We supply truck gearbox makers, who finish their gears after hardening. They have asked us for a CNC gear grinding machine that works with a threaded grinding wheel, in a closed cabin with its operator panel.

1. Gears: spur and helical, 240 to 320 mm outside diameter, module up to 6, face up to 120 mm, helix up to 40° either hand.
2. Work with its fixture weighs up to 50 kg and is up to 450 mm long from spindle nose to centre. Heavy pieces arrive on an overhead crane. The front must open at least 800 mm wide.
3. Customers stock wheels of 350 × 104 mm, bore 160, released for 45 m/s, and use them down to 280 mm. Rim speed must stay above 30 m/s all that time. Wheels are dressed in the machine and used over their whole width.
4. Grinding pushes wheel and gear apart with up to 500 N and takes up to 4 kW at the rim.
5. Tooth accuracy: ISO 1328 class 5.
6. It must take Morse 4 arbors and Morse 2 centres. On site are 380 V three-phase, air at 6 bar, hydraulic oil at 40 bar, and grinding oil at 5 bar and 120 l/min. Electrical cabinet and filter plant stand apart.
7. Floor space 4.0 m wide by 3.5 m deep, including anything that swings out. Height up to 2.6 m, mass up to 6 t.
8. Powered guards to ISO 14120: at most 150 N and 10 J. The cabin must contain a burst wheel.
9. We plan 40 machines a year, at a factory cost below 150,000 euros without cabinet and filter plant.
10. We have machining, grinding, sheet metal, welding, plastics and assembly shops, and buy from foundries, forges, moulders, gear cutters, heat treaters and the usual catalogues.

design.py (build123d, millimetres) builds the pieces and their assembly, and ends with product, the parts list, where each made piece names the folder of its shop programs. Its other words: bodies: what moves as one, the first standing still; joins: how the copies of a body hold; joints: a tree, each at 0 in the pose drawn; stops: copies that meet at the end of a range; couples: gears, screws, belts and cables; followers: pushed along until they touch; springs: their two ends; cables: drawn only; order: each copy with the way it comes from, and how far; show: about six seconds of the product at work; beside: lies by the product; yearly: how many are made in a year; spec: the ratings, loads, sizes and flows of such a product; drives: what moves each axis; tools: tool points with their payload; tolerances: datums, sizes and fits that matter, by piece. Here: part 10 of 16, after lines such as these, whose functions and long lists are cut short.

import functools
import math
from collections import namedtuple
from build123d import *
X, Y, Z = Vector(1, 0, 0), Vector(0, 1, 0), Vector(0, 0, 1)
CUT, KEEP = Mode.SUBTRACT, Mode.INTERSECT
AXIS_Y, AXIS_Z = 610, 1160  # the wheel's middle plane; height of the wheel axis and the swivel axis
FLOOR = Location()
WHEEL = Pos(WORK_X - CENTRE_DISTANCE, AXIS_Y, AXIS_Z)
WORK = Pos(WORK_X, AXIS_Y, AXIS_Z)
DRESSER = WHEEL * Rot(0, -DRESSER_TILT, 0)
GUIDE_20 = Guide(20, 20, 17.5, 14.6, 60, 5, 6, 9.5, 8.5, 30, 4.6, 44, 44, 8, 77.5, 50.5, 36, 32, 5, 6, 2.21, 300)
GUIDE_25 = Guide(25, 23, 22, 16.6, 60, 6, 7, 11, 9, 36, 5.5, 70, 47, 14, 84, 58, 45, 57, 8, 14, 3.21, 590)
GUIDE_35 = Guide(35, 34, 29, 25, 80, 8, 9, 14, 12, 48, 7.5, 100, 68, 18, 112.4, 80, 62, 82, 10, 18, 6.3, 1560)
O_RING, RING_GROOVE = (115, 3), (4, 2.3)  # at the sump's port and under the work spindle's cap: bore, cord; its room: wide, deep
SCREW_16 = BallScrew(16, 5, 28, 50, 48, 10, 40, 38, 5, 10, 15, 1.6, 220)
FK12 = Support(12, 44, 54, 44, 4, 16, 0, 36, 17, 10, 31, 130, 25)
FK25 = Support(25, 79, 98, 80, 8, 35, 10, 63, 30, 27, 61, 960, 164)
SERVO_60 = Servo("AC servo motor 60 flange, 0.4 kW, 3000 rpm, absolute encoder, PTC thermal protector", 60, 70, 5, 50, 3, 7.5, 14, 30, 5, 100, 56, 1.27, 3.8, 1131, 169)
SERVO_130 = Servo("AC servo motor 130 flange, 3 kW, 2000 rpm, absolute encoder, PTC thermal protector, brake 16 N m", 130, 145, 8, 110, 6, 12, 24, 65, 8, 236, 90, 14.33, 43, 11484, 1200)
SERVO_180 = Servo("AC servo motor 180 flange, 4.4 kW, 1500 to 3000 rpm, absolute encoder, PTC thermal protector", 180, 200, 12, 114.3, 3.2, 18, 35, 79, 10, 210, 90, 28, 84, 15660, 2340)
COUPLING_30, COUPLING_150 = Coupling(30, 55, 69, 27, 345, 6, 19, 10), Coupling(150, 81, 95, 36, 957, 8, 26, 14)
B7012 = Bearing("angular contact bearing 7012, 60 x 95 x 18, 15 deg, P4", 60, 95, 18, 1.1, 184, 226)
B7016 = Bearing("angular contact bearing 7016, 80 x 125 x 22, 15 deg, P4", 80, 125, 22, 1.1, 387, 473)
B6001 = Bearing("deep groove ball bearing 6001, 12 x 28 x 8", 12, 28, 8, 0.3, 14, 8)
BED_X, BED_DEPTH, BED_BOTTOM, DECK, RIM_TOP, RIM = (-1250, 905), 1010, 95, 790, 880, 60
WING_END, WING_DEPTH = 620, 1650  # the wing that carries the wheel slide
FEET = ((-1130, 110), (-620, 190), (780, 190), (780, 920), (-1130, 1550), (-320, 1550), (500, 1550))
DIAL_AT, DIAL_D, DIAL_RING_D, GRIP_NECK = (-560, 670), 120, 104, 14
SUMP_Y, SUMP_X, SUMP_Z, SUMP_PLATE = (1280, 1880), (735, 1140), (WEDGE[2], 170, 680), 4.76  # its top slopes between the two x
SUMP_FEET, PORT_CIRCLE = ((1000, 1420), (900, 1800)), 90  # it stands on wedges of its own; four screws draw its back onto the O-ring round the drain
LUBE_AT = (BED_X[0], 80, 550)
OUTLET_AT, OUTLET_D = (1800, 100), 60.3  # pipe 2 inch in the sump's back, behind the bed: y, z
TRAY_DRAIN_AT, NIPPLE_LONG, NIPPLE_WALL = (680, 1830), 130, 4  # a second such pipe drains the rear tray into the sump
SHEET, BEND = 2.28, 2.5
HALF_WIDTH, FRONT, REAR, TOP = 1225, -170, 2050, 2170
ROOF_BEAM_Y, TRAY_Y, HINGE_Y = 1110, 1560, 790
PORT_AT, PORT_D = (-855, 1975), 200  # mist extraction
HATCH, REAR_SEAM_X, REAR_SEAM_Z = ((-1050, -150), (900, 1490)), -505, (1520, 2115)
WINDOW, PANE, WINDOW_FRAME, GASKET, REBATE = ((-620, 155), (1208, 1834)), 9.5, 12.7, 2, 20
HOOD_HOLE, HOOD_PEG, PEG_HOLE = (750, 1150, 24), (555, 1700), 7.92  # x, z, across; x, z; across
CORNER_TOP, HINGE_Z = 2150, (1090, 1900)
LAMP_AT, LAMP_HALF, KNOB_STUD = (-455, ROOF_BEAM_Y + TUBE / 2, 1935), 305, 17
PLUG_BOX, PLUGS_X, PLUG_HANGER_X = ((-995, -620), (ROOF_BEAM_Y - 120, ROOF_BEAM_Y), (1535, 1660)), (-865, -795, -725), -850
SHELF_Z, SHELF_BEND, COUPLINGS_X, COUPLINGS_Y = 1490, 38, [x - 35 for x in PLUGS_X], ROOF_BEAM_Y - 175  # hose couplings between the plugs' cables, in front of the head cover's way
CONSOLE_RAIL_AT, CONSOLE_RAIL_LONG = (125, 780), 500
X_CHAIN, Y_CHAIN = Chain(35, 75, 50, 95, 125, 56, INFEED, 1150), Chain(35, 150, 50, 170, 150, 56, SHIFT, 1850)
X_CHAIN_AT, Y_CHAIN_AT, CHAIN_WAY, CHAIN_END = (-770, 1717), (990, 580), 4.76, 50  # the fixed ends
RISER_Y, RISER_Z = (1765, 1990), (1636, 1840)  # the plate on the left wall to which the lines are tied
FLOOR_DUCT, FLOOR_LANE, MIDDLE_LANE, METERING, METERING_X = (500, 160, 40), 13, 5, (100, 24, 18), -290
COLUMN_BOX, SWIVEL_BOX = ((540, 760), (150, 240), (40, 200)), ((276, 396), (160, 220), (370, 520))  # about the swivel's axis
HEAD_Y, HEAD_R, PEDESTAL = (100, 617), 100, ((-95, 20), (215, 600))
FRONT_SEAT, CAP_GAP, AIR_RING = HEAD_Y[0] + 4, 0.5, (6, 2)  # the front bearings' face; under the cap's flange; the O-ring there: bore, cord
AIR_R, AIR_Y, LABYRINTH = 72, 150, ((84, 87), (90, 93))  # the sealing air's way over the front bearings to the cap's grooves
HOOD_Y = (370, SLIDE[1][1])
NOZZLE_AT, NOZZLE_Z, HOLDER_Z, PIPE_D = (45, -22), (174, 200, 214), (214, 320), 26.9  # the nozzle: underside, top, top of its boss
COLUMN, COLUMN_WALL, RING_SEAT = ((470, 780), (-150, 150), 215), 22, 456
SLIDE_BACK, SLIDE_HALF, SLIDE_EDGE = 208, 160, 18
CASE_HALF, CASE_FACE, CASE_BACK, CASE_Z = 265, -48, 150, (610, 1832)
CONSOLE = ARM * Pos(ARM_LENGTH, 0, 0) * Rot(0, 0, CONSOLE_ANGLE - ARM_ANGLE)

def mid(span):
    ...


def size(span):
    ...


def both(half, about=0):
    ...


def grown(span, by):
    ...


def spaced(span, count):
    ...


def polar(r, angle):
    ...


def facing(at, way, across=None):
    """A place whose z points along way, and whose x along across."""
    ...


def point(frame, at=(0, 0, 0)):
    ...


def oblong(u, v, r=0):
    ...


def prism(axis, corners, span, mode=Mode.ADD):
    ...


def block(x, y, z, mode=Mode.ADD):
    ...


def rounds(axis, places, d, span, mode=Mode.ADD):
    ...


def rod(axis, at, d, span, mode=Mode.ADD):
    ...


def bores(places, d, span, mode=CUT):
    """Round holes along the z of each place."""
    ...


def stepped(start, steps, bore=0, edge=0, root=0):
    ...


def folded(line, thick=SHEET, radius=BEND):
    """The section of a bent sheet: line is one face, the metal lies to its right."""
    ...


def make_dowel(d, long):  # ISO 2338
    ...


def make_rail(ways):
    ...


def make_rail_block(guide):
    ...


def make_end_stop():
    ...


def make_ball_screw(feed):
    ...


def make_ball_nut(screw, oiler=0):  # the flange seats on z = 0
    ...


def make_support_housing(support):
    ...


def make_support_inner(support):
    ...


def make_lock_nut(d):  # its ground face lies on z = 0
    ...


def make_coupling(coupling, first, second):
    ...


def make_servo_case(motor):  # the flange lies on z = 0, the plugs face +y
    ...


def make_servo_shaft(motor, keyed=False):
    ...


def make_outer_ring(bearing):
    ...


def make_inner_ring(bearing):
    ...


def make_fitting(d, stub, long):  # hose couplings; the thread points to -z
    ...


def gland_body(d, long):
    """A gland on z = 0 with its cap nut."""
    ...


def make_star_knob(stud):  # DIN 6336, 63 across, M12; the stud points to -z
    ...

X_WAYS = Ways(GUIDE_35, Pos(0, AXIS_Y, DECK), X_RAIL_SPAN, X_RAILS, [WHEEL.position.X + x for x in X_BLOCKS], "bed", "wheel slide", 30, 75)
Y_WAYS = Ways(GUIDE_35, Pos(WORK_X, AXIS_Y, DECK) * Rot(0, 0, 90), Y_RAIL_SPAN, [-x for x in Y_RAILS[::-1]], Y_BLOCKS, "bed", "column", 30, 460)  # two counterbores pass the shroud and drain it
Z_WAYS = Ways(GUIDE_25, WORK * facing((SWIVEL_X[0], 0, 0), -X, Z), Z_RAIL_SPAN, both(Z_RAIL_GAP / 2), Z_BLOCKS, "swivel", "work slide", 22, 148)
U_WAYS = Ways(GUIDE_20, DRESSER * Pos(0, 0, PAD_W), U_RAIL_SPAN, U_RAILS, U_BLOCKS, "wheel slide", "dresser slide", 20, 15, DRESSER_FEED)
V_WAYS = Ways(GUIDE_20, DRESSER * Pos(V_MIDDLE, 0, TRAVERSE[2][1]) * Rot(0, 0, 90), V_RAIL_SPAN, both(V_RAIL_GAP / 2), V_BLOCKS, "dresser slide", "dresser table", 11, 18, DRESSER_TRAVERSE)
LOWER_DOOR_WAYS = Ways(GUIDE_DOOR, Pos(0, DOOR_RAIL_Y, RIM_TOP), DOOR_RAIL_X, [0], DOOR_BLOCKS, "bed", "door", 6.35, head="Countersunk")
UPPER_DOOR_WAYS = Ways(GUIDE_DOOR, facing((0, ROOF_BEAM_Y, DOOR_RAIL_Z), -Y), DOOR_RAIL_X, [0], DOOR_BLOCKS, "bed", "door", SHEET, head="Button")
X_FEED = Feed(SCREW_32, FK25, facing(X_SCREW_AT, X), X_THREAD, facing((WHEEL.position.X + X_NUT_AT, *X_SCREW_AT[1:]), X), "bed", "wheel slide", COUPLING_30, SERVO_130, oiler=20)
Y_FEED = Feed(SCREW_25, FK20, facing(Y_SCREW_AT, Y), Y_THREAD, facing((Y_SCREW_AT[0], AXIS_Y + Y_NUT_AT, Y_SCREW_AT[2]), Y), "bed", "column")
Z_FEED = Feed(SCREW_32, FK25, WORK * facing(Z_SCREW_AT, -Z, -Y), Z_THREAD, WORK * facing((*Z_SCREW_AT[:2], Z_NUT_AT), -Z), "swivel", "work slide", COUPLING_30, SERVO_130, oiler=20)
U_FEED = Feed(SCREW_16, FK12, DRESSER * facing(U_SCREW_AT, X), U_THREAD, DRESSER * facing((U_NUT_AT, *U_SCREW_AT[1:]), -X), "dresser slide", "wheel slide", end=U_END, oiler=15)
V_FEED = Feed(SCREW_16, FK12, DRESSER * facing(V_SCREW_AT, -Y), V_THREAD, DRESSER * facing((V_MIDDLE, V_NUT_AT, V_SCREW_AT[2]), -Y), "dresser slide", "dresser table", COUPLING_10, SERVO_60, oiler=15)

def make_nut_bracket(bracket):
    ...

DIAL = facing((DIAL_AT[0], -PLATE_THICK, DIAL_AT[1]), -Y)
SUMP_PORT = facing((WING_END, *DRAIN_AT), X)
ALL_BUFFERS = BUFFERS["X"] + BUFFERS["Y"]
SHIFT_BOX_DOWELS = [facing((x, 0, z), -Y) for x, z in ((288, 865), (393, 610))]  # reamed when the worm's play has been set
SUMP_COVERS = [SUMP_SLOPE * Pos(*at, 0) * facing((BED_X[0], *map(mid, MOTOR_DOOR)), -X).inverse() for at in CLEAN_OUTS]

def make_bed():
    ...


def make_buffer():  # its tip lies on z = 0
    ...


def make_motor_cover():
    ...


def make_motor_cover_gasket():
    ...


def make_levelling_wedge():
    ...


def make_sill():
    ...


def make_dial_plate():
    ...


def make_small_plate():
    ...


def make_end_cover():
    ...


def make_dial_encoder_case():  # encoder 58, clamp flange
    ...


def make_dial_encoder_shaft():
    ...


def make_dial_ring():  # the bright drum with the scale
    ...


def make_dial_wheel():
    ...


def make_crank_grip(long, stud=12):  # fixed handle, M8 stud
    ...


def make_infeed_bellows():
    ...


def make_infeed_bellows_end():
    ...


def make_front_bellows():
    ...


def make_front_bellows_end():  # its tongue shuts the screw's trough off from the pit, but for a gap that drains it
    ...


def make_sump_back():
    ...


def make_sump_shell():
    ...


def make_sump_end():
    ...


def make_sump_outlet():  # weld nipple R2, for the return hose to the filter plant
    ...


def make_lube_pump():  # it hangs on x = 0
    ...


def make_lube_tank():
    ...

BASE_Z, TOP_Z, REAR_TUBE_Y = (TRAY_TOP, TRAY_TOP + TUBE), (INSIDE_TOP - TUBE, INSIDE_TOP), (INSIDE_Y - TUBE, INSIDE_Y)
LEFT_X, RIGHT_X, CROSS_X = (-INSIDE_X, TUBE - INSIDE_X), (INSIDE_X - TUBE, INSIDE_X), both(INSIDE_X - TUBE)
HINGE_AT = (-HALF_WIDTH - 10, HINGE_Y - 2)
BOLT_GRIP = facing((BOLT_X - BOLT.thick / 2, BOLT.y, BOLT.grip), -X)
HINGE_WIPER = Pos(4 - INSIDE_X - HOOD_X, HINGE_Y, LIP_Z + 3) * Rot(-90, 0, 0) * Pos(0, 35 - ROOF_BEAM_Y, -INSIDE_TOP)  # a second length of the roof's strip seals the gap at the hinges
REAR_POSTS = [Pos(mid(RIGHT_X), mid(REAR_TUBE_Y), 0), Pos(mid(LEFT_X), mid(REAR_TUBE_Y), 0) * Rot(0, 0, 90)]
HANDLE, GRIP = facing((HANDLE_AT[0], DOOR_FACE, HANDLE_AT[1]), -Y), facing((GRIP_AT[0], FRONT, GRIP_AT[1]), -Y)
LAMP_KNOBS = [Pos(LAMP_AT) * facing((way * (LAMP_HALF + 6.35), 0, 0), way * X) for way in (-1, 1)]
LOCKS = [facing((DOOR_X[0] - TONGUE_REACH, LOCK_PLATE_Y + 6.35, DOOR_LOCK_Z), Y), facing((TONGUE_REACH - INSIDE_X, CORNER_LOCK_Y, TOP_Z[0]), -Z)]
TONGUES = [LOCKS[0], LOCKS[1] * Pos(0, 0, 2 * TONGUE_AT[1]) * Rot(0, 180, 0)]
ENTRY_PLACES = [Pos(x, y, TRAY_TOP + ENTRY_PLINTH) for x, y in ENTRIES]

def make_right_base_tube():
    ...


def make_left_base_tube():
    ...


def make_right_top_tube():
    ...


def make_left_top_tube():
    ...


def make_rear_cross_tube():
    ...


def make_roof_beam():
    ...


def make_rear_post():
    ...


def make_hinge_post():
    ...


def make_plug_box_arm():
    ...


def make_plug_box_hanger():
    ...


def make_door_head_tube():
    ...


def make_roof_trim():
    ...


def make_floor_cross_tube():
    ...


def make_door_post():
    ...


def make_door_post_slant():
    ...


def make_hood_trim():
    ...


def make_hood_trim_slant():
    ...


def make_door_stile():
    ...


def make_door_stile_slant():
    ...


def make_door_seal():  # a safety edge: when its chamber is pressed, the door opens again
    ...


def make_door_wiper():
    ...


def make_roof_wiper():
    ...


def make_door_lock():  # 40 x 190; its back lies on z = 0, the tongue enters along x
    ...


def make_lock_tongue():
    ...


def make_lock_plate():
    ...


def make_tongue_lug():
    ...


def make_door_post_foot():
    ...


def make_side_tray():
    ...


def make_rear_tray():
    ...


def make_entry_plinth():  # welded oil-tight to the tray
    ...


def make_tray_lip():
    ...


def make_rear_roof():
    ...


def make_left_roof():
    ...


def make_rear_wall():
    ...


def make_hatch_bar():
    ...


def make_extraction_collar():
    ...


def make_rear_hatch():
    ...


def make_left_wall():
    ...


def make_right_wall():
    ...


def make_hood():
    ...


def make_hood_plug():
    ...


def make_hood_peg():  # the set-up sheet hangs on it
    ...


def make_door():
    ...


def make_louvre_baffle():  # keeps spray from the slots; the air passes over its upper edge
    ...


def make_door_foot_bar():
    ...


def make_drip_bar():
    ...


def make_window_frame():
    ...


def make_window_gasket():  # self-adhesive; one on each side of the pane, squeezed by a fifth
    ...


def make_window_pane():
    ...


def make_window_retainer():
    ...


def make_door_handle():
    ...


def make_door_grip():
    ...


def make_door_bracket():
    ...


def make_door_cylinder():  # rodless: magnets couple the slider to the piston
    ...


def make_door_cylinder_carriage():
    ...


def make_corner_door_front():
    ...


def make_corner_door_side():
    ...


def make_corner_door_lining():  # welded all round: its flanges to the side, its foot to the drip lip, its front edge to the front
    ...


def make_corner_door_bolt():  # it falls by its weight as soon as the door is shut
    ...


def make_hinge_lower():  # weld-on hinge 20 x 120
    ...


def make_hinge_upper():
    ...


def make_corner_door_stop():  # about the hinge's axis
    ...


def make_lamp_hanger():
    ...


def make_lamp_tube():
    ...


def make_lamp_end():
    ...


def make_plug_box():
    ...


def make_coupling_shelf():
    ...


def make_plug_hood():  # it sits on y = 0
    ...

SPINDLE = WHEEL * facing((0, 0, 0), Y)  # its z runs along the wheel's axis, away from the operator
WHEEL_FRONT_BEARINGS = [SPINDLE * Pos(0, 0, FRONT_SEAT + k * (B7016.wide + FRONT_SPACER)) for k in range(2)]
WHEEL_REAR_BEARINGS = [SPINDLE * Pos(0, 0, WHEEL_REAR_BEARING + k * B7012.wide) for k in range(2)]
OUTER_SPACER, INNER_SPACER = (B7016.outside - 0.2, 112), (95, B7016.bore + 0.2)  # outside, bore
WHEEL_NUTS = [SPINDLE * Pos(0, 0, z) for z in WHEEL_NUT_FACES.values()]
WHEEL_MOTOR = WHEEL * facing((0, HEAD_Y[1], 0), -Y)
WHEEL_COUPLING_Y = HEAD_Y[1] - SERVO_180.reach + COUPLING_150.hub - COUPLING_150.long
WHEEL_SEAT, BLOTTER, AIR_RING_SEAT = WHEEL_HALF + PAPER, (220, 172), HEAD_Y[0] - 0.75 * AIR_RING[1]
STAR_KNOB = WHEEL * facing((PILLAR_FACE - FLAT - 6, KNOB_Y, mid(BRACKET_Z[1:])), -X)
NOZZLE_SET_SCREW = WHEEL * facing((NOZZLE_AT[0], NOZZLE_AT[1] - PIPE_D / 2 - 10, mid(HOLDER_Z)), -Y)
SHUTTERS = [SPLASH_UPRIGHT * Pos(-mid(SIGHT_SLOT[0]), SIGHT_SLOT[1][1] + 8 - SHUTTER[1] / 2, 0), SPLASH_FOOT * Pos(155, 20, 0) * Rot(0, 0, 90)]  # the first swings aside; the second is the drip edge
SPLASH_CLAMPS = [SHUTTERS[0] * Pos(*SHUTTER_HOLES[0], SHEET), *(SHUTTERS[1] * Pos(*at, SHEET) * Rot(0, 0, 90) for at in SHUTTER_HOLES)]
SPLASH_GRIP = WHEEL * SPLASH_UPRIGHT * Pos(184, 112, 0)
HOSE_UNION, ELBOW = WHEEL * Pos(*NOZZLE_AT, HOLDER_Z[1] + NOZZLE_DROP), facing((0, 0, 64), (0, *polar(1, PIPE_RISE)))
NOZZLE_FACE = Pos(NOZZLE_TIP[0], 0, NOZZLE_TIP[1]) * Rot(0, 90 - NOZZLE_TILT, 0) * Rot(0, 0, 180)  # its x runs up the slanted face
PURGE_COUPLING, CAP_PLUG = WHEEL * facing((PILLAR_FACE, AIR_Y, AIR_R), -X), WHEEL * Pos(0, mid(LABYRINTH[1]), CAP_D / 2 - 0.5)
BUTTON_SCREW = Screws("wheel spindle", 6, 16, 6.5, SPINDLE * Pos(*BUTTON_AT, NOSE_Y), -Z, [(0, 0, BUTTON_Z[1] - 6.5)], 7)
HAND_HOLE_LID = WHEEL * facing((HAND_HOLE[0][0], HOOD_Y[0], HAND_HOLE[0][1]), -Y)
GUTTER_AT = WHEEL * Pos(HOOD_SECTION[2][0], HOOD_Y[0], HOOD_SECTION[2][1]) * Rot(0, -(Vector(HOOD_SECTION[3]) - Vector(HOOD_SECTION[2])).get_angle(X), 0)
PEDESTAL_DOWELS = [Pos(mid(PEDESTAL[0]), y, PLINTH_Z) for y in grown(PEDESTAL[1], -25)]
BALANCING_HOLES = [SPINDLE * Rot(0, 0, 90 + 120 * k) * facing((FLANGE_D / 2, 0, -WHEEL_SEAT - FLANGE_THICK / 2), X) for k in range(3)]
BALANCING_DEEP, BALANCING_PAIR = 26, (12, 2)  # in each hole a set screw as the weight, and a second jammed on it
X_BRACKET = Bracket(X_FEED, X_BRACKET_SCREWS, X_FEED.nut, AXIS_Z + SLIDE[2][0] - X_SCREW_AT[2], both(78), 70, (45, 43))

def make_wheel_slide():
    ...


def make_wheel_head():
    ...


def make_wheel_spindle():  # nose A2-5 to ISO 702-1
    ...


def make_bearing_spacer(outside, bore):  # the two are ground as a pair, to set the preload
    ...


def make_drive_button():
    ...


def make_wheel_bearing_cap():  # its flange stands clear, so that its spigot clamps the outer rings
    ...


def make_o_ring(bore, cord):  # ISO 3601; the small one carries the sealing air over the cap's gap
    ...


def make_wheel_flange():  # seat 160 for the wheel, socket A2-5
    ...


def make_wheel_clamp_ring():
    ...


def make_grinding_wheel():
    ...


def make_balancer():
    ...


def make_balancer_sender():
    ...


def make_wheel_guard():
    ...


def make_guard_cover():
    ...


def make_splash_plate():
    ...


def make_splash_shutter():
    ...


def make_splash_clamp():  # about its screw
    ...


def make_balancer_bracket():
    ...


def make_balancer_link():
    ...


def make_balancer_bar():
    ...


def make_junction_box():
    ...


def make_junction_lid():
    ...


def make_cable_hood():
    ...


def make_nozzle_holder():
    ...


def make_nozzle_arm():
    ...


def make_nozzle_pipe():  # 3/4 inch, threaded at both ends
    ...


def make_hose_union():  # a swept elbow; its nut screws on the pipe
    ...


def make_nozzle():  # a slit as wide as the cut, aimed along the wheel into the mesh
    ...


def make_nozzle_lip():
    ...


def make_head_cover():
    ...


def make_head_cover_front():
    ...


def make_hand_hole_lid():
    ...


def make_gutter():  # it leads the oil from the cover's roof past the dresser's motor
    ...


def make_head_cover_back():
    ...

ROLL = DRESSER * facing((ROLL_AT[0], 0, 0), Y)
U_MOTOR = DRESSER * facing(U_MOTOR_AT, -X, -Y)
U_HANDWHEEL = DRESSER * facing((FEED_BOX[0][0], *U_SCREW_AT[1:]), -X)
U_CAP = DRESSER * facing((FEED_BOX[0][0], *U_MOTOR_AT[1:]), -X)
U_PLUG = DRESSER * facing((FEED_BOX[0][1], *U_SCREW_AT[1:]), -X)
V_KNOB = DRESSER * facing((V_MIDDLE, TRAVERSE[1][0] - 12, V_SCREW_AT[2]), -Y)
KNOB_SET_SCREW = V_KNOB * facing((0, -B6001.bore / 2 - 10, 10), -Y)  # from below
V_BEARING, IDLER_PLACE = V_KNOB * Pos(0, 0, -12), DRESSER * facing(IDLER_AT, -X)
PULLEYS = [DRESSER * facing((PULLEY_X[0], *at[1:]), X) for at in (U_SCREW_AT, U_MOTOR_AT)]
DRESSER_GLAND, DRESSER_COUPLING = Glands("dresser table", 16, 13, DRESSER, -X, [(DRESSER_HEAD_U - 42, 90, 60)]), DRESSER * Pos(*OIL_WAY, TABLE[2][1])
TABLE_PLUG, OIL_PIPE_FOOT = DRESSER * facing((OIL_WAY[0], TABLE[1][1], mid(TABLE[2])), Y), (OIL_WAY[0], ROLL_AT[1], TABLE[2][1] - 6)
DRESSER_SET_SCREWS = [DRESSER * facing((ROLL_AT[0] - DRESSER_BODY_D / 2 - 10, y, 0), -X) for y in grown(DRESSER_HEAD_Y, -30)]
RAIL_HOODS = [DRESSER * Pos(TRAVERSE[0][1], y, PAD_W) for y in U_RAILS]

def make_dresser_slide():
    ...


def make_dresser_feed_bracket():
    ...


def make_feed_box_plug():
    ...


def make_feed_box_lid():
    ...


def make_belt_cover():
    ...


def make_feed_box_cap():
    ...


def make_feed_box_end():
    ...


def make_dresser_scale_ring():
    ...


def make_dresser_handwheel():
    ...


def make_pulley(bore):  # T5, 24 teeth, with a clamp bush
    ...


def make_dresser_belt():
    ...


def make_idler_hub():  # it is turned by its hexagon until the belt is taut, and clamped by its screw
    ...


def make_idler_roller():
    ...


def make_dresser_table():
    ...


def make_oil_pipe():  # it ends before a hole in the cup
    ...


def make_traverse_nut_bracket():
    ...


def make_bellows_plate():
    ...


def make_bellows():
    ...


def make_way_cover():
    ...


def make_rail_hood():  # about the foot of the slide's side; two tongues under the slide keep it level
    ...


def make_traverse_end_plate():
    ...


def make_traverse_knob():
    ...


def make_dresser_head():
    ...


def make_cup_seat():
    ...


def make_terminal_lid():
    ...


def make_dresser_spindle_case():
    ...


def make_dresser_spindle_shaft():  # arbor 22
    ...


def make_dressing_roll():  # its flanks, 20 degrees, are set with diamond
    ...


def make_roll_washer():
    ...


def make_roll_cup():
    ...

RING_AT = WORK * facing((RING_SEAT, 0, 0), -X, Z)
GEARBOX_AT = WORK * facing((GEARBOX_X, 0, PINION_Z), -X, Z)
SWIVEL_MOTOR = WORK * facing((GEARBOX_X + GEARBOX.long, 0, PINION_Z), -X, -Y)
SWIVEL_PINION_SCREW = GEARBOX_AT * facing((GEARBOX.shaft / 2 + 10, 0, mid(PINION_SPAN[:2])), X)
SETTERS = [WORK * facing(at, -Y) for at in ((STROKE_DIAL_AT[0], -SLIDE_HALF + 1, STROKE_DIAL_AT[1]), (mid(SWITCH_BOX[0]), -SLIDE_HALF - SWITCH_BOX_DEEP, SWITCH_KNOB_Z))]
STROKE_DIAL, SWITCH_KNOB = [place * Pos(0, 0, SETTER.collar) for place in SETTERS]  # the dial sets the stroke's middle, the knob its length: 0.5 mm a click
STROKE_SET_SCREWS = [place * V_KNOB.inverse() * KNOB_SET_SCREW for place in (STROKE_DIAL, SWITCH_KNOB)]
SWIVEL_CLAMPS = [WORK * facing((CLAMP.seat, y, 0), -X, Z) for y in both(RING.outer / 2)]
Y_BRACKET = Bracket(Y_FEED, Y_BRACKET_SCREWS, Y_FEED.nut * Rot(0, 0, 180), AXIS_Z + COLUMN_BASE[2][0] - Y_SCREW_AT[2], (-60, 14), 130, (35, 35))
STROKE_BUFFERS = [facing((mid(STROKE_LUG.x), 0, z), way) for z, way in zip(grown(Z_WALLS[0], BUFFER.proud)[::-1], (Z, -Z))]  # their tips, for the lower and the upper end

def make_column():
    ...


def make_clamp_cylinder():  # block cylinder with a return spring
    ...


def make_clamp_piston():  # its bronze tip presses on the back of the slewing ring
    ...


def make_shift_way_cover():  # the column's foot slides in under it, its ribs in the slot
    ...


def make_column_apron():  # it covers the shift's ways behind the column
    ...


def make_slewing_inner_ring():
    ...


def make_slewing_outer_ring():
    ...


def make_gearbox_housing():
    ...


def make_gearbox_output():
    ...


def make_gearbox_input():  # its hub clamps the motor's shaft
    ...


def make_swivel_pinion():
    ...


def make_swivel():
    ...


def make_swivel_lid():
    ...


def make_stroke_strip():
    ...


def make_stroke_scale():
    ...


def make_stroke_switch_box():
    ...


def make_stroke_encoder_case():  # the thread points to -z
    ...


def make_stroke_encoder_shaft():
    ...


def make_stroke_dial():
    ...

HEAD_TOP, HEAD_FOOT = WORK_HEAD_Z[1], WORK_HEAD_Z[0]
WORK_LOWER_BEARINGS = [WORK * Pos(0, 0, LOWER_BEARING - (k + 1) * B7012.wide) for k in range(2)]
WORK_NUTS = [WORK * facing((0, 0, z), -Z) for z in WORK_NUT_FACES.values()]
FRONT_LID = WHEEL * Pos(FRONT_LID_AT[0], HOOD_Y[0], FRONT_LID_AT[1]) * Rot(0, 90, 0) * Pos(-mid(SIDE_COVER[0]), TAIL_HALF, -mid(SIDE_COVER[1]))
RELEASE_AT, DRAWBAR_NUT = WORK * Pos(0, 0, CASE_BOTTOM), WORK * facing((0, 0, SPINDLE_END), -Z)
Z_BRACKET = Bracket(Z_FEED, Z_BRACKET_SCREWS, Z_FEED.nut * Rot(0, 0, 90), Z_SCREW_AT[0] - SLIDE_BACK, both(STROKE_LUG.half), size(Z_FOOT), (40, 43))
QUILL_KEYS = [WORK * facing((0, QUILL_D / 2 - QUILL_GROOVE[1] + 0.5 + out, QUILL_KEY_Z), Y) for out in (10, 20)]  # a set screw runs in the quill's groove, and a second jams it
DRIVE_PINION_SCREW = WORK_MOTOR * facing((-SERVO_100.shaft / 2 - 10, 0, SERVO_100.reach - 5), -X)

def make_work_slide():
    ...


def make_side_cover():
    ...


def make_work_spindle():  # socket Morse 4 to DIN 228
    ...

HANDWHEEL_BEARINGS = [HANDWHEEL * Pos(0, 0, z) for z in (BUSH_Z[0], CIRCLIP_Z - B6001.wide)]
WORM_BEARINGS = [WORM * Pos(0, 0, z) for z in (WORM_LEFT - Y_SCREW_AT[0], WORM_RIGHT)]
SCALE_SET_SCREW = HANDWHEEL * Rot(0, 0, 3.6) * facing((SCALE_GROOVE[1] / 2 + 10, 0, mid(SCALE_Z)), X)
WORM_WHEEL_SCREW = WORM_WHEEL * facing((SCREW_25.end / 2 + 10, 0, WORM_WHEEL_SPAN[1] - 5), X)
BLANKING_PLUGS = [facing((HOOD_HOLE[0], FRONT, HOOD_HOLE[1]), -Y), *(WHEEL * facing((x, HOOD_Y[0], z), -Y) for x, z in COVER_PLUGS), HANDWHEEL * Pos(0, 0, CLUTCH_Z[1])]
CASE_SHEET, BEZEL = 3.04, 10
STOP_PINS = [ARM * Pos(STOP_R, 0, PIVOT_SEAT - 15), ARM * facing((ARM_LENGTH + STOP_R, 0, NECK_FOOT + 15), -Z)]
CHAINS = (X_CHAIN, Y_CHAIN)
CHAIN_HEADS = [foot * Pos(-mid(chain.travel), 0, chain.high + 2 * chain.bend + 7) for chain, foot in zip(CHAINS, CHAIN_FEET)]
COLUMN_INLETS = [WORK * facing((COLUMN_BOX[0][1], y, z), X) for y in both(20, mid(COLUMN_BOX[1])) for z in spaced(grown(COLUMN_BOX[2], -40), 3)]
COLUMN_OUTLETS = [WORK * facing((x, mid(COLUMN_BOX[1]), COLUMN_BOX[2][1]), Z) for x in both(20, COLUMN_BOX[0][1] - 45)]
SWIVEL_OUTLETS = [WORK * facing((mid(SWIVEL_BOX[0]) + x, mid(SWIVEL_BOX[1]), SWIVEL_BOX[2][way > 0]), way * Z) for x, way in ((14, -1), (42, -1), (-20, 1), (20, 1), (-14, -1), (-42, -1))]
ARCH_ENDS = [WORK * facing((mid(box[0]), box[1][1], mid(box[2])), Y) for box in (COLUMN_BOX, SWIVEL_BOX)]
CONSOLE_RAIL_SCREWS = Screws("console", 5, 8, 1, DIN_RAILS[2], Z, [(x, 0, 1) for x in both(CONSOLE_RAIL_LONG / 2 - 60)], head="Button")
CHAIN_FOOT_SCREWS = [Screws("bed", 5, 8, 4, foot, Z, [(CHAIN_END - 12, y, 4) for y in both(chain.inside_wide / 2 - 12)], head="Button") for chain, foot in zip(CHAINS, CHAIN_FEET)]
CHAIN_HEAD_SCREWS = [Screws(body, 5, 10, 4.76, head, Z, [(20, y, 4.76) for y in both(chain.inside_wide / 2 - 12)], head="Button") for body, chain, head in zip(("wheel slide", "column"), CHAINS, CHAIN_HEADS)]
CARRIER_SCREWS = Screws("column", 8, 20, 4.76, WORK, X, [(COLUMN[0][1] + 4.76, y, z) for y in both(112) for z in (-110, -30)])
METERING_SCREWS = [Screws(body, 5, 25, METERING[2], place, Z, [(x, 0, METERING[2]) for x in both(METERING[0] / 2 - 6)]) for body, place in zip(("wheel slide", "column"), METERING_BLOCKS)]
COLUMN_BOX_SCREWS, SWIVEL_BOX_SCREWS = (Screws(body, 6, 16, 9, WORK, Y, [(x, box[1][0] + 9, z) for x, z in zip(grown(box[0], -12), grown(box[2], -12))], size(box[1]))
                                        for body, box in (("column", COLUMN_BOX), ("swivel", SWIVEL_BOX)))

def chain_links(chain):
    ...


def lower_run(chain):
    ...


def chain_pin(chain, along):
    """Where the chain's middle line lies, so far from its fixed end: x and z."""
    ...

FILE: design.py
def make_chain(chain):  # its fixed end lies at the origin, its loop toward -x
    pins, (long, high) = [chain_pin(chain, k * chain.pitch) for k in range(chain_links(chain) + 1)], (chain.pitch / 2, chain.high / 2)
    plate = [(x * u, y * v) for u, v in ((1, 1), (-1, 1), (-1, -1), (1, -1)) for x, y in ((long + 17, 8), (long, high))[::u * v]]
    with BuildPart() as part:
        for k, (a, b) in enumerate(zip(pins, pins[1:])):
            link = Pos((a[0] + b[0]) / 2, 0, (a[1] + b[1]) / 2) * Rot(0, -math.degrees(math.atan2(b[1] - a[1], b[0] - a[0])), 0)
            with BuildPart(mode=Mode.PRIVATE) as one_link:
                prism("Y", plate, both(chain.wide / 2 - 2 * (k % 2)))
                block(both(chain.pitch), both(chain.inside_wide / 2), both(chain.inside_high / 2), CUT)
                for side in (-1, 1):
                    block(sorted((8 * side, chain.pitch * side)), both(chain.inside_wide / 2), both(high), CUT)
            add(link * one_link.part)
        block((0, CHAIN_END), both(chain.wide / 2), (0, 4))
        CHAIN_FOOT_SCREWS[CHAINS.index(chain)].clear()
    return part.part


def make_chain_end(chain):  # it hangs under z = 0, its cheeks beside the last link
    with BuildPart() as end:
        prism("Y", [(-20, 0), (CHAIN_END, 0), (CHAIN_END, -20), (20, -52, 10), (-20, -52, 18)], both(chain.wide / 2 + 4))
        block((-20, CHAIN_END), both(chain.wide / 2 + 1), (-52, -6), CUT)
        CHAIN_HEAD_SCREWS[CHAINS.index(chain)].tap()
    return end.part


def make_chain_way(chain):
    with BuildPart() as way:
        prism("Z", oblong((-lower_run(chain) + chain.travel[0] / 2 - chain.pitch, CHAIN_END + 5), both(chain.wide / 2), 5), (-CHAIN_WAY, 0))
        CHAIN_FOOT_SCREWS[CHAINS.index(chain)].tap()
    return way.part


def make_infeed_chain_carrier():
    (x, y, z), back = point(CHAIN_HEADS[0]), AXIS_Y + HOOD_Y[1] + SHEET
    with BuildPart() as carrier:
        prism("X", folded([(y + X_CHAIN.wide / 2 + 4, z), (back, z), (back, z + 90)], 4.76, 6), (x - 20, x + CHAIN_END))
        CHAIN_HEAD_SCREWS[0].clear(FLOOR)
    return carrier.part


def make_shift_chain_carrier():
    (x, y, z), face = point(WORK.inverse() * CHAIN_HEADS[1]), COLUMN[0][1]
    tip = x + Y_CHAIN.wide / 2 + 4
    with BuildPart() as carrier:
        prism("Y", folded([(face, -125), (face, z + 4.76), (tip, z + 4.76)], 4.76, 6), both(125))
        prism("Z", [(face, -125), (face + 30, -125), (tip, y - 20, 5), (tip, y + CHAIN_END, 5), (face + 30, 125), (face, 125)], (-125, 10), KEEP)
        for held in (CARRIER_SCREWS, CHAIN_HEAD_SCREWS[1]):
            held.clear(WORK)
    return carrier.part


@functools.cache
def make_floor_duct():
    long, wide, high = FLOOR_DUCT
    with BuildPart() as duct:
        prism("X", folded([(wide / 2, high), (wide / 2, 0), (-wide / 2, 0), (-wide / 2, high)]), both(long / 2))
    return duct.part


def make_riser():
    x, (front, back), (low, top) = (LEFT_X[1], LEFT_X[1] + SHEET), RISER_Y, RISER_Z
    with BuildPart() as riser:
        prism("X", [(front, BASE_Z[0] + 12), (back, BASE_Z[0] + 12), (back, TOP_Z[1] - 12), (back - 60, TOP_Z[1] - 12), (back - 60, top, 20), (HINGE_Y + 12, top), (HINGE_Y + 12, low), (front, low, 40)], x)
        for z in spaced((1000, 1500), 3):
            rounds("X", [(y, z) for y in spaced(grown(RISER_Y, -14), 6)], 8, x, CUT)  # for cable ties
        for y in spaced((950, 1650), 3):
            rounds("X", [(y, z) for z in spaced(grown(RISER_Z, -14), 6)], 8, x, CUT)
    return riser.part


def metering_outlet(k):
    return facing((16 * (k - 2), -METERING[1] / 2, METERING[2] / 2), -Y)


METERING_INLET = facing((0, METERING[1] / 2, METERING[2] / 2), Y)


@functools.cache
def make_metering_block():
    with BuildPart() as part:
        block(both(METERING[0] / 2), both(METERING[1] / 2), (0, METERING[2]))
        bores([METERING_INLET, *map(metering_outlet, range(5))], 10, (0, 12), Mode.ADD)
        METERING_SCREWS[0].clear()
    return part.part


def connector_box(box, small, large, held):
    x, y, z = box
    prism("Y", oblong(x, z, 8), y)
    prism("Y", oblong(grown(x, 1), grown(z, 1)), both(0.4, y[1] - 14), CUT)  # the seam of its lid
    prism("Y", oblong(grown(x, -1), grown(z, -1), 7), y)
    for place, d in (*((place, 16) for place in small), (large, 32)):
        add(WORK.inverse() * place * gland_body(d, 12 + d // 2))
    held.clear()


def make_column_box():
    with BuildPart() as box:
        connector_box(COLUMN_BOX, COLUMN_INLETS + COLUMN_OUTLETS, ARCH_ENDS[0], COLUMN_BOX_SCREWS)
    return box.part


def make_swivel_box():
    with BuildPart() as box:
        connector_box(SWIVEL_BOX, SWIVEL_OUTLETS, ARCH_ENDS[1], SWIVEL_BOX_SCREWS)
    return box.part


def make_conduit_elbow():  # M32; the thread points to -z, the conduit leaves toward +x
    with BuildPart() as elbow:
        stepped(-12, [(32, 0), (42, 40)])
        with Locations((0, 0, 40)):
            Sphere(20.5)
        rod("X", (0, 40), 40, (0, 20))
        rod("X", (0, 40), 44, (20, 48))
        rod("Z", (0, 0), 24, (-12, 50), CUT)
        rod("X", (0, 40), 22, (0, 48), CUT)
    return elbow.part


def make_contact_sensor():  # it hears the wheel touch the work or the dresser; stud M8
    with BuildPart() as sensor:
        stepped(-10, [(8, 0), (24, 25), (42, 50)], edge=0.5)
    return sensor.part


def make_console_bar():
    y, z = CONSOLE_RAIL_AT
    with BuildPart() as bar:
        block(both(CASE_HALF - CASE_SHEET), (y, y + 4.76), both(20, z))
        CONSOLE_RAIL_SCREWS.tap(CONSOLE)
    return bar.part


# ================================================================ assembly
SET_SCREWS = [DIAL * facing((15, 0, 16), X), U_HANDWHEEL * facing((15, 0, 10), X), NOZZLE_SET_SCREW, *DRESSER_SET_SCREWS,
              CAP_PLUG, TABLE_PLUG, SCALE_SET_SCREW, DRIVE_PINION_SCREW, SWIVEL_PINION_SCREW, WORM_WHEEL_SCREW, *(place * Pos(0, 0, -deep) for deep in BALANCING_PAIR for place in BALANCING_HOLES),
              KNOB_SET_SCREW, *STROKE_SET_SCREWS, *QUILL_KEYS]
HINGES = [Pos(*HINGE_AT, z) for z in HINGE_Z]
DIAL_GRIP = DIAL * Pos(*polar(DIAL_D / 2 - 10, 150), 92)
HOSE_COUPLINGS = [*(facing((x, COUPLINGS_Y, SHELF_Z), -Z) for x in COUPLINGS_X), PURGE_COUPLING, DRESSER_COUPLING]

if __name__ == "__main__":
    assembly = Compound(children=[
        FLOOR * make_bed(),  # Bed-1
        *[Pos(x, y, 0) * make_levelling_wedge() for x, y in FEET + SUMP_FEET],  # Levelling wedge
        FLOOR * make_sill(),  # Sill-1
        FLOOR * make_dial_plate(),  # Dial plate-1
        FLOOR * make_small_plate(),  # Small plate-1
        FLOOR * make_end_cover(),  # End cover-1
        DIAL * make_dial_encoder_case(),  # Dial encoder case-1
        DIAL * make_dial_encoder_shaft(),  # Dial encoder shaft-1
        DIAL * make_dial_ring(),  # Dial ring-1
        DIAL * make_dial_wheel(),  # Dial wheel-1
        *[place * make_crank_grip(45, 9) for place in (DIAL_GRIP, BOLT_GRIP)],  # Dial grip
        FLOOR * make_sump_back(),  # Sump back-1
        FLOOR * make_sump_shell(),  # Sump shell-1
        *[Pos(0, y, 0) * make_sump_end() for y in (0, size(SUMP_Y) - SHEET)],  # Sump end
        *[place * make_o_ring(*O_RING) for place in (SUMP_PORT * Pos(0, 0, -RING_GROOVE[1] / 2), WORK * Pos(0, 0, HEAD_TOP + RING_GROOVE[1] / 2))],  # O-ring
        *[place * make_sump_outlet() for place in (facing((WING_END, *OUTLET_AT), -X), facing((*TRAY_DRAIN_AT, DECK), -Z))],  # Sump outlet
        *[place * make_motor_cover_gasket() for place in (FLOOR, *SUMP_COVERS)],  # Motor cover gasket
        *[place * make_motor_cover() for place in (FLOOR, *SUMP_COVERS)],  # Motor cover
        Pos(LUBE_AT) * make_lube_pump(),  # Lubrication pump-1
        Pos(LUBE_AT) * make_lube_tank(),  # Lubrication tank-1
        FLOOR * make_rear_tray(),  # Rear tray-1
        *[place * make_entry_plinth() for place in ENTRY_PLACES],  # Entry plinth
        FLOOR * make_side_tray(),  # Side tray-1
        FLOOR * make_tray_lip(),  # Tray lip-1
        FLOOR * make_right_base_tube(),  # Right base tube-1
        FLOOR * make_left_base_tube(),  # Left base tube-1
        FLOOR * make_floor_cross_tube(),  # Floor cross tube-1
        *[Pos(0, 0, z) * make_rear_cross_tube() for z in (0, TOP_Z[0] - BASE_Z[0])],  # Rear cross tube
        *[place * make_rear_post() for place in REAR_POSTS],  # Rear post
        FLOOR * make_right_top_tube(),  # Right top tube-1
        FLOOR * make_left_top_tube(),  # Left top tube-1
        FLOOR * make_roof_beam(),  # Roof beam-1
        FLOOR * make_hinge_post(),  # Hinge post-1
        FLOOR * make_plug_box_hanger(),  # Plug box hanger-1
        FLOOR * make_plug_box_arm(),  # Plug box arm-1
        FLOOR * make_door_head_tube(),  # Door head tube-1
        FLOOR * make_door_post(),  # Door post-1
        FLOOR * make_door_post_slant(),  # Door post slant-1
        FLOOR * make_door_post_foot(),  # Door post foot-1
        FLOOR * make_door_seal(),  # Door seal-1
        FLOOR * make_rear_roof(),  # Rear roof-1
        FLOOR * make_left_roof(),  # Left roof-1
        *[Pos(LAMP_AT) * Pos(x, 0, 0) * make_lamp_hanger() for x in both(LAMP_HALF + 6.35 / 2)],  # Lamp hanger
        Pos(LAMP_AT) * make_lamp_tube(),  # Lamp tube-1
        *[Pos(LAMP_AT) * facing((way * LAMP_HALF, 0, 0), -way * X) * make_lamp_end() for way in (-1, 1)],  # Lamp end
        *[place * make_star_knob(KNOB_STUD) for place in (*LAMP_KNOBS, STAR_KNOB)],  # Star knob
        FLOOR * make_plug_box(),  # Plug box-1
        FLOOR * make_coupling_shelf(),  # Coupling shelf-1
        *[place * make_fitting(12, 5, 55) for place in HOSE_COUPLINGS],  # Hose coupling
        *[Pos(x, PLUG_BOX[1][0], mid(PLUG_BOX[2])) * make_plug_hood() for x in PLUGS_X],  # Plug hood
        FLOOR * make_rear_wall(),  # Rear wall-1
        facing((PORT_AT[0], REAR, PORT_AT[1]), Y) * make_extraction_collar(),  # Extraction collar-1
        *[Pos(0, 0, z) * make_hatch_bar() for z in (0, size(HATCH[1]) + 28)],  # Hatch bar
        FLOOR * make_rear_hatch(),  # Rear hatch-1
        FLOOR * make_left_wall(),  # Left wall-1
        FLOOR * make_hood(),  # Hood-1
        facing((HOOD_PEG[0], FRONT, HOOD_PEG[1]), -Y) * make_hood_peg(),  # Hood peg-1
        FLOOR * make_right_wall(),  # Right wall-1
        FLOOR * make_hood_trim(),  # Hood trim-1
        FLOOR * make_hood_trim_slant(),  # Hood trim slant-1
        FLOOR * make_roof_trim(),  # Roof trim-1
        FLOOR * make_door_wiper(),  # Door wiper-1
        *[place * make_roof_wiper() for place in (FLOOR, HINGE_WIPER)],  # Roof wiper
        FLOOR * make_lock_plate(),  # Lock plate-1
        FLOOR * make_tongue_lug(),  # Tongue lug-1
        *[place * make_door_lock() for place in LOCKS],  # Door interlock
        *[place * make_lock_tongue() for place in TONGUES],  # Interlock tongue
        *[place * make_rail(LOWER_DOOR_WAYS) for place in LOWER_DOOR_WAYS.rails + UPPER_DOOR_WAYS.rails],  # Door rail
        FLOOR * make_door(),  # Door-1
        FLOOR * make_door_stile(),  # Door stile-1
        FLOOR * make_door_stile_slant(),  # Door stile slant-1
        FLOOR * make_louvre_baffle(),  # Louvre baffle-1
        FLOOR * make_door_foot_bar(),  # Door foot bar-1
        FLOOR * make_door_bracket(),  # Door bracket-1
        FLOOR * make_drip_bar(),  # Drip bar-1
        FLOOR * make_window_frame(),  # Window frame-1
        *[Pos(0, y, 0) * make_window_gasket() for y in (0, WINDOW_FRAME - GASKET)],  # Window gasket
        FLOOR * make_window_pane(),  # Window pane-1
        FLOOR * make_window_retainer(),  # Window retainer-1
        HANDLE * make_door_handle(),  # Door handle-1
        FLOOR * make_door_cylinder(),  # Door cylinder-1
        FLOOR * make_door_cylinder_carriage(),  # Door cylinder carriage-1
        FLOOR * make_corner_door_front(),  # Corner door front-1
        FLOOR * make_corner_door_side(),  # Corner door side-1
        FLOOR * make_corner_door_lining(),  # Corner door lining-1
        FLOOR * make_corner_door_bolt(),  # Corner door bolt-1
        *[place * make_door_grip() for place in (GRIP, SPLASH_GRIP)],  # Corner door grip
        *[place * make_hinge_lower() for place in HINGES],  # Hinge pin half
        *[place * make_hinge_upper() for place in HINGES],  # Hinge socket half
        Pos(*HINGE_AT, mid(HINGE_Z)) * make_corner_door_stop(),  # Corner door stop-1
        *[place * make_rail(X_WAYS) for place in X_WAYS.rails + Y_WAYS.rails],  # Rail 35
        *[place * make_rail_block(GUIDE_35) for place in X_WAYS.blocks + Y_WAYS.blocks],  # Guide block 35
        *[place * make_buffer() for place in (*ALL_BUFFERS, *(WORK * tip for tip in STROKE_BUFFERS))],  # Buffer
        X_FEED.frame * make_ball_screw(X_FEED),  # X screw-1
        *[feed.nut * make_ball_nut(feed.screw, feed.oiler) for feed in (X_FEED, Z_FEED)],  # Ball nut 32
        *[feed.frame * make_support_housing(FK25) for feed in (X_FEED, Z_FEED)],  # Support FK25
        *[feed.frame * make_support_inner(FK25) for feed in (X_FEED, Z_FEED)],  # Support FK25 bearing
        *[feed.lock_nut * make_lock_nut(FK25.bore) for feed in (X_FEED, Z_FEED)],  # Lock nut M25
        *[feed.coupling_at * make_coupling(feed.coupling, feed.screw.end, feed.motor.shaft) for feed in (X_FEED, Z_FEED)],  # Feed coupling
        FLOOR * make_infeed_bellows(),  # Infeed bellows-1
        FLOOR * make_infeed_bellows_end(),  # Infeed bellows end-1
        FLOOR * make_front_bellows(),  # Front bellows-1
        FLOOR * make_front_bellows_end(),  # Front bellows end-1
        WHEEL * make_wheel_slide(),  # Wheel slide-1
        X_BRACKET.frame * make_nut_bracket(X_BRACKET),  # X nut bracket-1
        WHEEL * make_wheel_head(),  # Wheel head-1
        *[place * make_dowel(10, 30) for place in (*(WHEEL * at * Pos(0, 0, -15) for at in PEDESTAL_DOWELS), *STOP_PINS, *(at * Pos(0, 0, -14) for at in SHIFT_BOX_DOWELS))],  # Dowel 10x30
        SPINDLE * make_wheel_spindle(),  # Wheel spindle-1
        BUTTON_SCREW.frame * make_drive_button(),  # Drive button-1
        SPINDLE * make_wheel_bearing_cap(),  # Wheel bearing cap-1
        SPINDLE * Pos(0, -AIR_R, mid((AIR_RING_SEAT, HEAD_Y[0]))) * make_o_ring(*AIR_RING),  # Air ring-1
        *[place * make_outer_ring(B7016) for place in WHEEL_FRONT_BEARINGS],  # Wheel front bearing outer
        *[place * make_inner_ring(B7016) for place in WHEEL_FRONT_BEARINGS],  # Wheel front bearing inner
        SPINDLE * Pos(0, 0, FRONT_SEAT + B7016.wide) * make_bearing_spacer(*OUTER_SPACER),  # Outer spacer-1
        SPINDLE * Pos(0, 0, FRONT_SEAT + B7016.wide) * make_bearing_spacer(*INNER_SPACER),  # Inner spacer-1
        *[place * make_outer_ring(B7012) for place in (*WHEEL_REAR_BEARINGS, *WORK_LOWER_BEARINGS)],  # Spindle bearing 7012 outer
        *[place * make_inner_ring(B7012) for place in (*WHEEL_REAR_BEARINGS, *WORK_LOWER_BEARINGS)],  # Spindle bearing 7012 inner
        WHEEL_NUTS[0] * make_lock_nut(80),  # Lock nut M80-1
        *[place * make_lock_nut(60) for place in (WHEEL_NUTS[1], WORK_NUTS[1])],  # Lock nut M60
        WHEEL * facing((0, WHEEL_COUPLING_Y, 0), Y, Z) * make_coupling(COUPLING_150, SERVO_180.shaft, SERVO_180.shaft),  # Wheel coupling-1
        WHEEL_MOTOR * make_servo_case(SERVO_180),  # Wheel motor case-1
        WHEEL_MOTOR * make_servo_shaft(SERVO_180),  # Wheel motor shaft-1
        SPINDLE * make_wheel_flange(),  # Wheel flange-1
        SPINDLE * make_grinding_wheel(),  # Grinding wheel-1
        SPINDLE * make_wheel_clamp_ring(),  # Wheel clamp ring-1
        SPINDLE * make_balancer(),  # Balancer-1
        WHEEL * make_balancer_sender(),  # Balancer sender-1
        WHEEL * make_balancer_bracket(),  # Balancer bracket-1
        WHEEL * make_balancer_link(),  # Balancer link-1
        WHEEL * make_balancer_bar(),  # Balancer bar-1
        WHEEL * make_wheel_guard(),  # Wheel guard-1
        WHEEL * make_guard_cover(),  # Guard cover-1
        WHEEL * make_splash_plate(),  # Splash plate-1
        *[WHEEL * place * make_splash_shutter() for place in SHUTTERS],  # Splash shutter
        *[WHEEL * place * make_splash_clamp() for place in SPLASH_CLAMPS],  # Splash clamp
        WHEEL * make_junction_box(),  # Junction box-1
        WHEEL * make_junction_lid(),  # Junction lid-1
        WHEEL * make_cable_hood(),  # Cable hood-1
        WHEEL * make_nozzle_holder(),  # Nozzle holder-1
        WHEEL * make_nozzle_arm(),  # Nozzle arm-1
        WHEEL * Pos(*NOZZLE_AT, 0) * make_nozzle_pipe(),  # Nozzle pipe-1
        WHEEL * make_nozzle(),  # Nozzle-1
        WHEEL * NOZZLE_FACE * make_nozzle_lip(),  # Nozzle lip-1
        HOSE_UNION * make_hose_union(),  # Hose union-1
        WHEEL * make_head_cover(),  # Head cover-1

        WHEEL * make_head_cover_front(),  # Head cover front-1
        WHEEL * make_head_cover_back(),  # Head cover back-1
        HAND_HOLE_LID * make_hand_hole_lid(),  # Hand hole lid-1
        *[place * make_hood_plug() for place in BLANKING_PLUGS],  # Hood plug
        GUTTER_AT * make_gutter(),  # Gutter-1
        *[place * make_rail(U_WAYS) for place in U_WAYS.rails],  # U rail
        *[place * make_rail_block(GUIDE_20) for ways in (U_WAYS, V_WAYS, LOWER_DOOR_WAYS, UPPER_DOOR_WAYS) for place in ways.blocks],  # Guide block 20
        *[place * make_end_stop() for place in U_WAYS.stops + V_WAYS.stops],  # End stop
        U_FEED.frame * make_ball_screw(U_FEED),  # U screw-1
        *[feed.nut * make_ball_nut(feed.screw, feed.oiler) for feed in (U_FEED, V_FEED)],  # Ball nut 16
        *[feed.frame * make_support_housing(FK12) for feed in (U_FEED, V_FEED)],  # Support FK12
        *[feed.frame * make_support_inner(FK12) for feed in (U_FEED, V_FEED)],  # Support FK12 bearing
        *[place * make_lock_nut(FK12.bore) for place in (U_FEED.lock_nut, V_FEED.lock_nut, DRAWBAR_NUT)],  # Lock nut M12
        *[place * make_servo_case(SERVO_60) for place in (U_MOTOR, V_FEED.motor_at)],  # Servo motor 60 case
        *[place * make_servo_shaft(SERVO_60) for place in (U_MOTOR, V_FEED.motor_at)],  # Servo motor 60 shaft
        PULLEYS[0] * make_pulley(SCREW_16.end),  # U screw pulley-1
        PULLEYS[1] * make_pulley(SERVO_60.shaft),  # U motor pulley-1
        DRESSER * make_dresser_belt(),  # U belt-1
        IDLER_PLACE * make_idler_hub(),  # Idler hub-1
        IDLER_PLACE * make_idler_roller(),  # Idler roller-1
        DRESSER * make_dresser_feed_bracket(),  # U nut bracket-1
        DRESSER * make_dresser_slide(),  # Dresser slide-1
        U_PLUG * make_feed_box_plug(),  # Feed box plug-1
        DRESSER * make_feed_box_lid(),  # Feed box lid-1
        DRESSER * make_belt_cover(),  # Belt cover-1
        U_CAP * make_feed_box_cap(),  # Feed box cap-1
        DRESSER * make_feed_box_end(),  # Feed box end-1
        U_HANDWHEEL * make_dresser_scale_ring(),  # Dresser scale ring-1
        U_HANDWHEEL * make_dresser_handwheel(),  # Dresser handwheel-1
        *[place * make_rail(V_WAYS) for place in V_WAYS.rails],  # V rail
        V_FEED.frame * make_ball_screw(V_FEED),  # V screw-1
        V_FEED.coupling_at * make_coupling(V_FEED.coupling, V_FEED.screw.end, V_FEED.motor.shaft),  # V coupling-1
        DRESSER * make_traverse_nut_bracket(),  # V nut bracket-1
        DRESSER * make_dresser_table(),  # Dresser table-1
        DRESSER * make_oil_pipe(),  # Oil pipe-1
        DRESSER * make_bellows_plate(),  # Bellows plate-1
        DRESSER * make_bellows(),  # Bellows-1
        DRESSER * make_way_cover(),  # Way cover-1
        DRESSER * make_traverse_end_plate(),  # Traverse end plate-1
        *[place * make_rail_hood() for place in RAIL_HOODS],  # Rail hood
        *[place * make_traverse_knob() for place in (V_KNOB, SWITCH_KNOB)],  # Traverse knob
        *[place * make_outer_ring(B6001) for place in (V_BEARING, *HANDWHEEL_BEARINGS, WORM_BEARINGS[0])],  # Sealed bearing outer
        *[place * make_inner_ring(B6001) for place in (V_BEARING, *HANDWHEEL_BEARINGS, WORM_BEARINGS[0])],  # Sealed bearing inner
        DRESSER * make_dresser_head(),  # Dresser head-1
        DRESSER * make_terminal_lid(),  # Terminal lid-1
        ROLL * make_dresser_spindle_case(),  # Dresser motor case-1
        ROLL * make_dresser_spindle_shaft(),  # Dresser motor shaft-1
        ROLL * make_dressing_roll(),  # Dressing roll-1
        ROLL * make_roll_washer(),  # Roll washer-1
        ROLL * make_cup_seat(),  # Cup seat-1
        ROLL * make_roll_cup(),  # Roll cup-1
        Y_FEED.frame * make_ball_screw(Y_FEED),  # Y screw-1
        Y_FEED.nut * make_ball_nut(Y_FEED.screw),  # Y nut-1
        Y_FEED.frame * make_support_housing(Y_FEED.support),  # Y support-1
        Y_FEED.frame * make_support_inner(Y_FEED.support),  # Y support bearing-1
        Y_FEED.lock_nut * make_lock_nut(Y_FEED.support.bore),  # Y lock nut-1
        Y_BRACKET.frame * make_nut_bracket(Y_BRACKET),  # Y nut bracket-1
        WORK * make_column(),  # Column-1
        FLOOR * make_shift_way_cover(),  # Shift way cover-1
        WORK * make_column_apron(),  # Column apron-1
        *[place * make_clamp_cylinder() for place in SWIVEL_CLAMPS],  # Clamp cylinder
        *[place * make_clamp_piston() for place in SWIVEL_CLAMPS],  # Clamp piston
        RING_AT * make_slewing_inner_ring(),  # Slewing inner ring-1
        RING_AT * make_slewing_outer_ring(),  # Slewing outer ring-1
        GEARBOX_AT * make_gearbox_housing(),  # Gearbox housing-1
        GEARBOX_AT * make_gearbox_output(),  # Gearbox output-1
        GEARBOX_AT * make_gearbox_input(),  # Gearbox input-1
        GEARBOX_AT * make_swivel_pinion(),  # Swivel pinion-1
        *[place * make_servo_case(SERVO_130) for place in (SWIVEL_MOTOR, Z_FEED.motor_at, X_FEED.motor_at)],  # Servo motor 130 case
        *[place * make_servo_shaft(SERVO_130) for place in (SWIVEL_MOTOR, Z_FEED.motor_at, X_FEED.motor_at)],  # Servo motor 130 shaft
        WORK * make_swivel(),  # Swivel-1
        WORK * make_swivel_lid(),  # Swivel lid-1
        *[WORK * Pos(0, y, 0) * make_stroke_strip() for y in (-2 * SLIDE_HALF - SHEET, 0)],  # Stroke strip
        WORK * make_stroke_scale(),  # Stroke scale-1
        WORK * make_stroke_switch_box(),  # Stroke switch box-1
        *[place * make_stroke_encoder_case() for place in SETTERS],  # Stroke encoder case
        *[place * make_stroke_encoder_shaft() for place in SETTERS],  # Stroke encoder shaft
        STROKE_DIAL * make_stroke_dial(),  # Stroke dial-1
        *[place * make_rail(Z_WAYS) for place in Z_WAYS.rails],  # Z rail
        *[place * make_rail_block(GUIDE_25) for place in Z_WAYS.blocks],  # Guide block 25
        Z_FEED.frame * make_ball_screw(Z_FEED),  # Z screw-1
        Z_BRACKET.frame * make_nut_bracket(Z_BRACKET),  # Z nut bracket-1
        WORK * make_work_slide(),  # Work slide-1
        *[place * make_side_cover() for place in (WORK, FRONT_LID)],  # Side cover
        WORK * make_work_spindle(),  # Work spindle-1
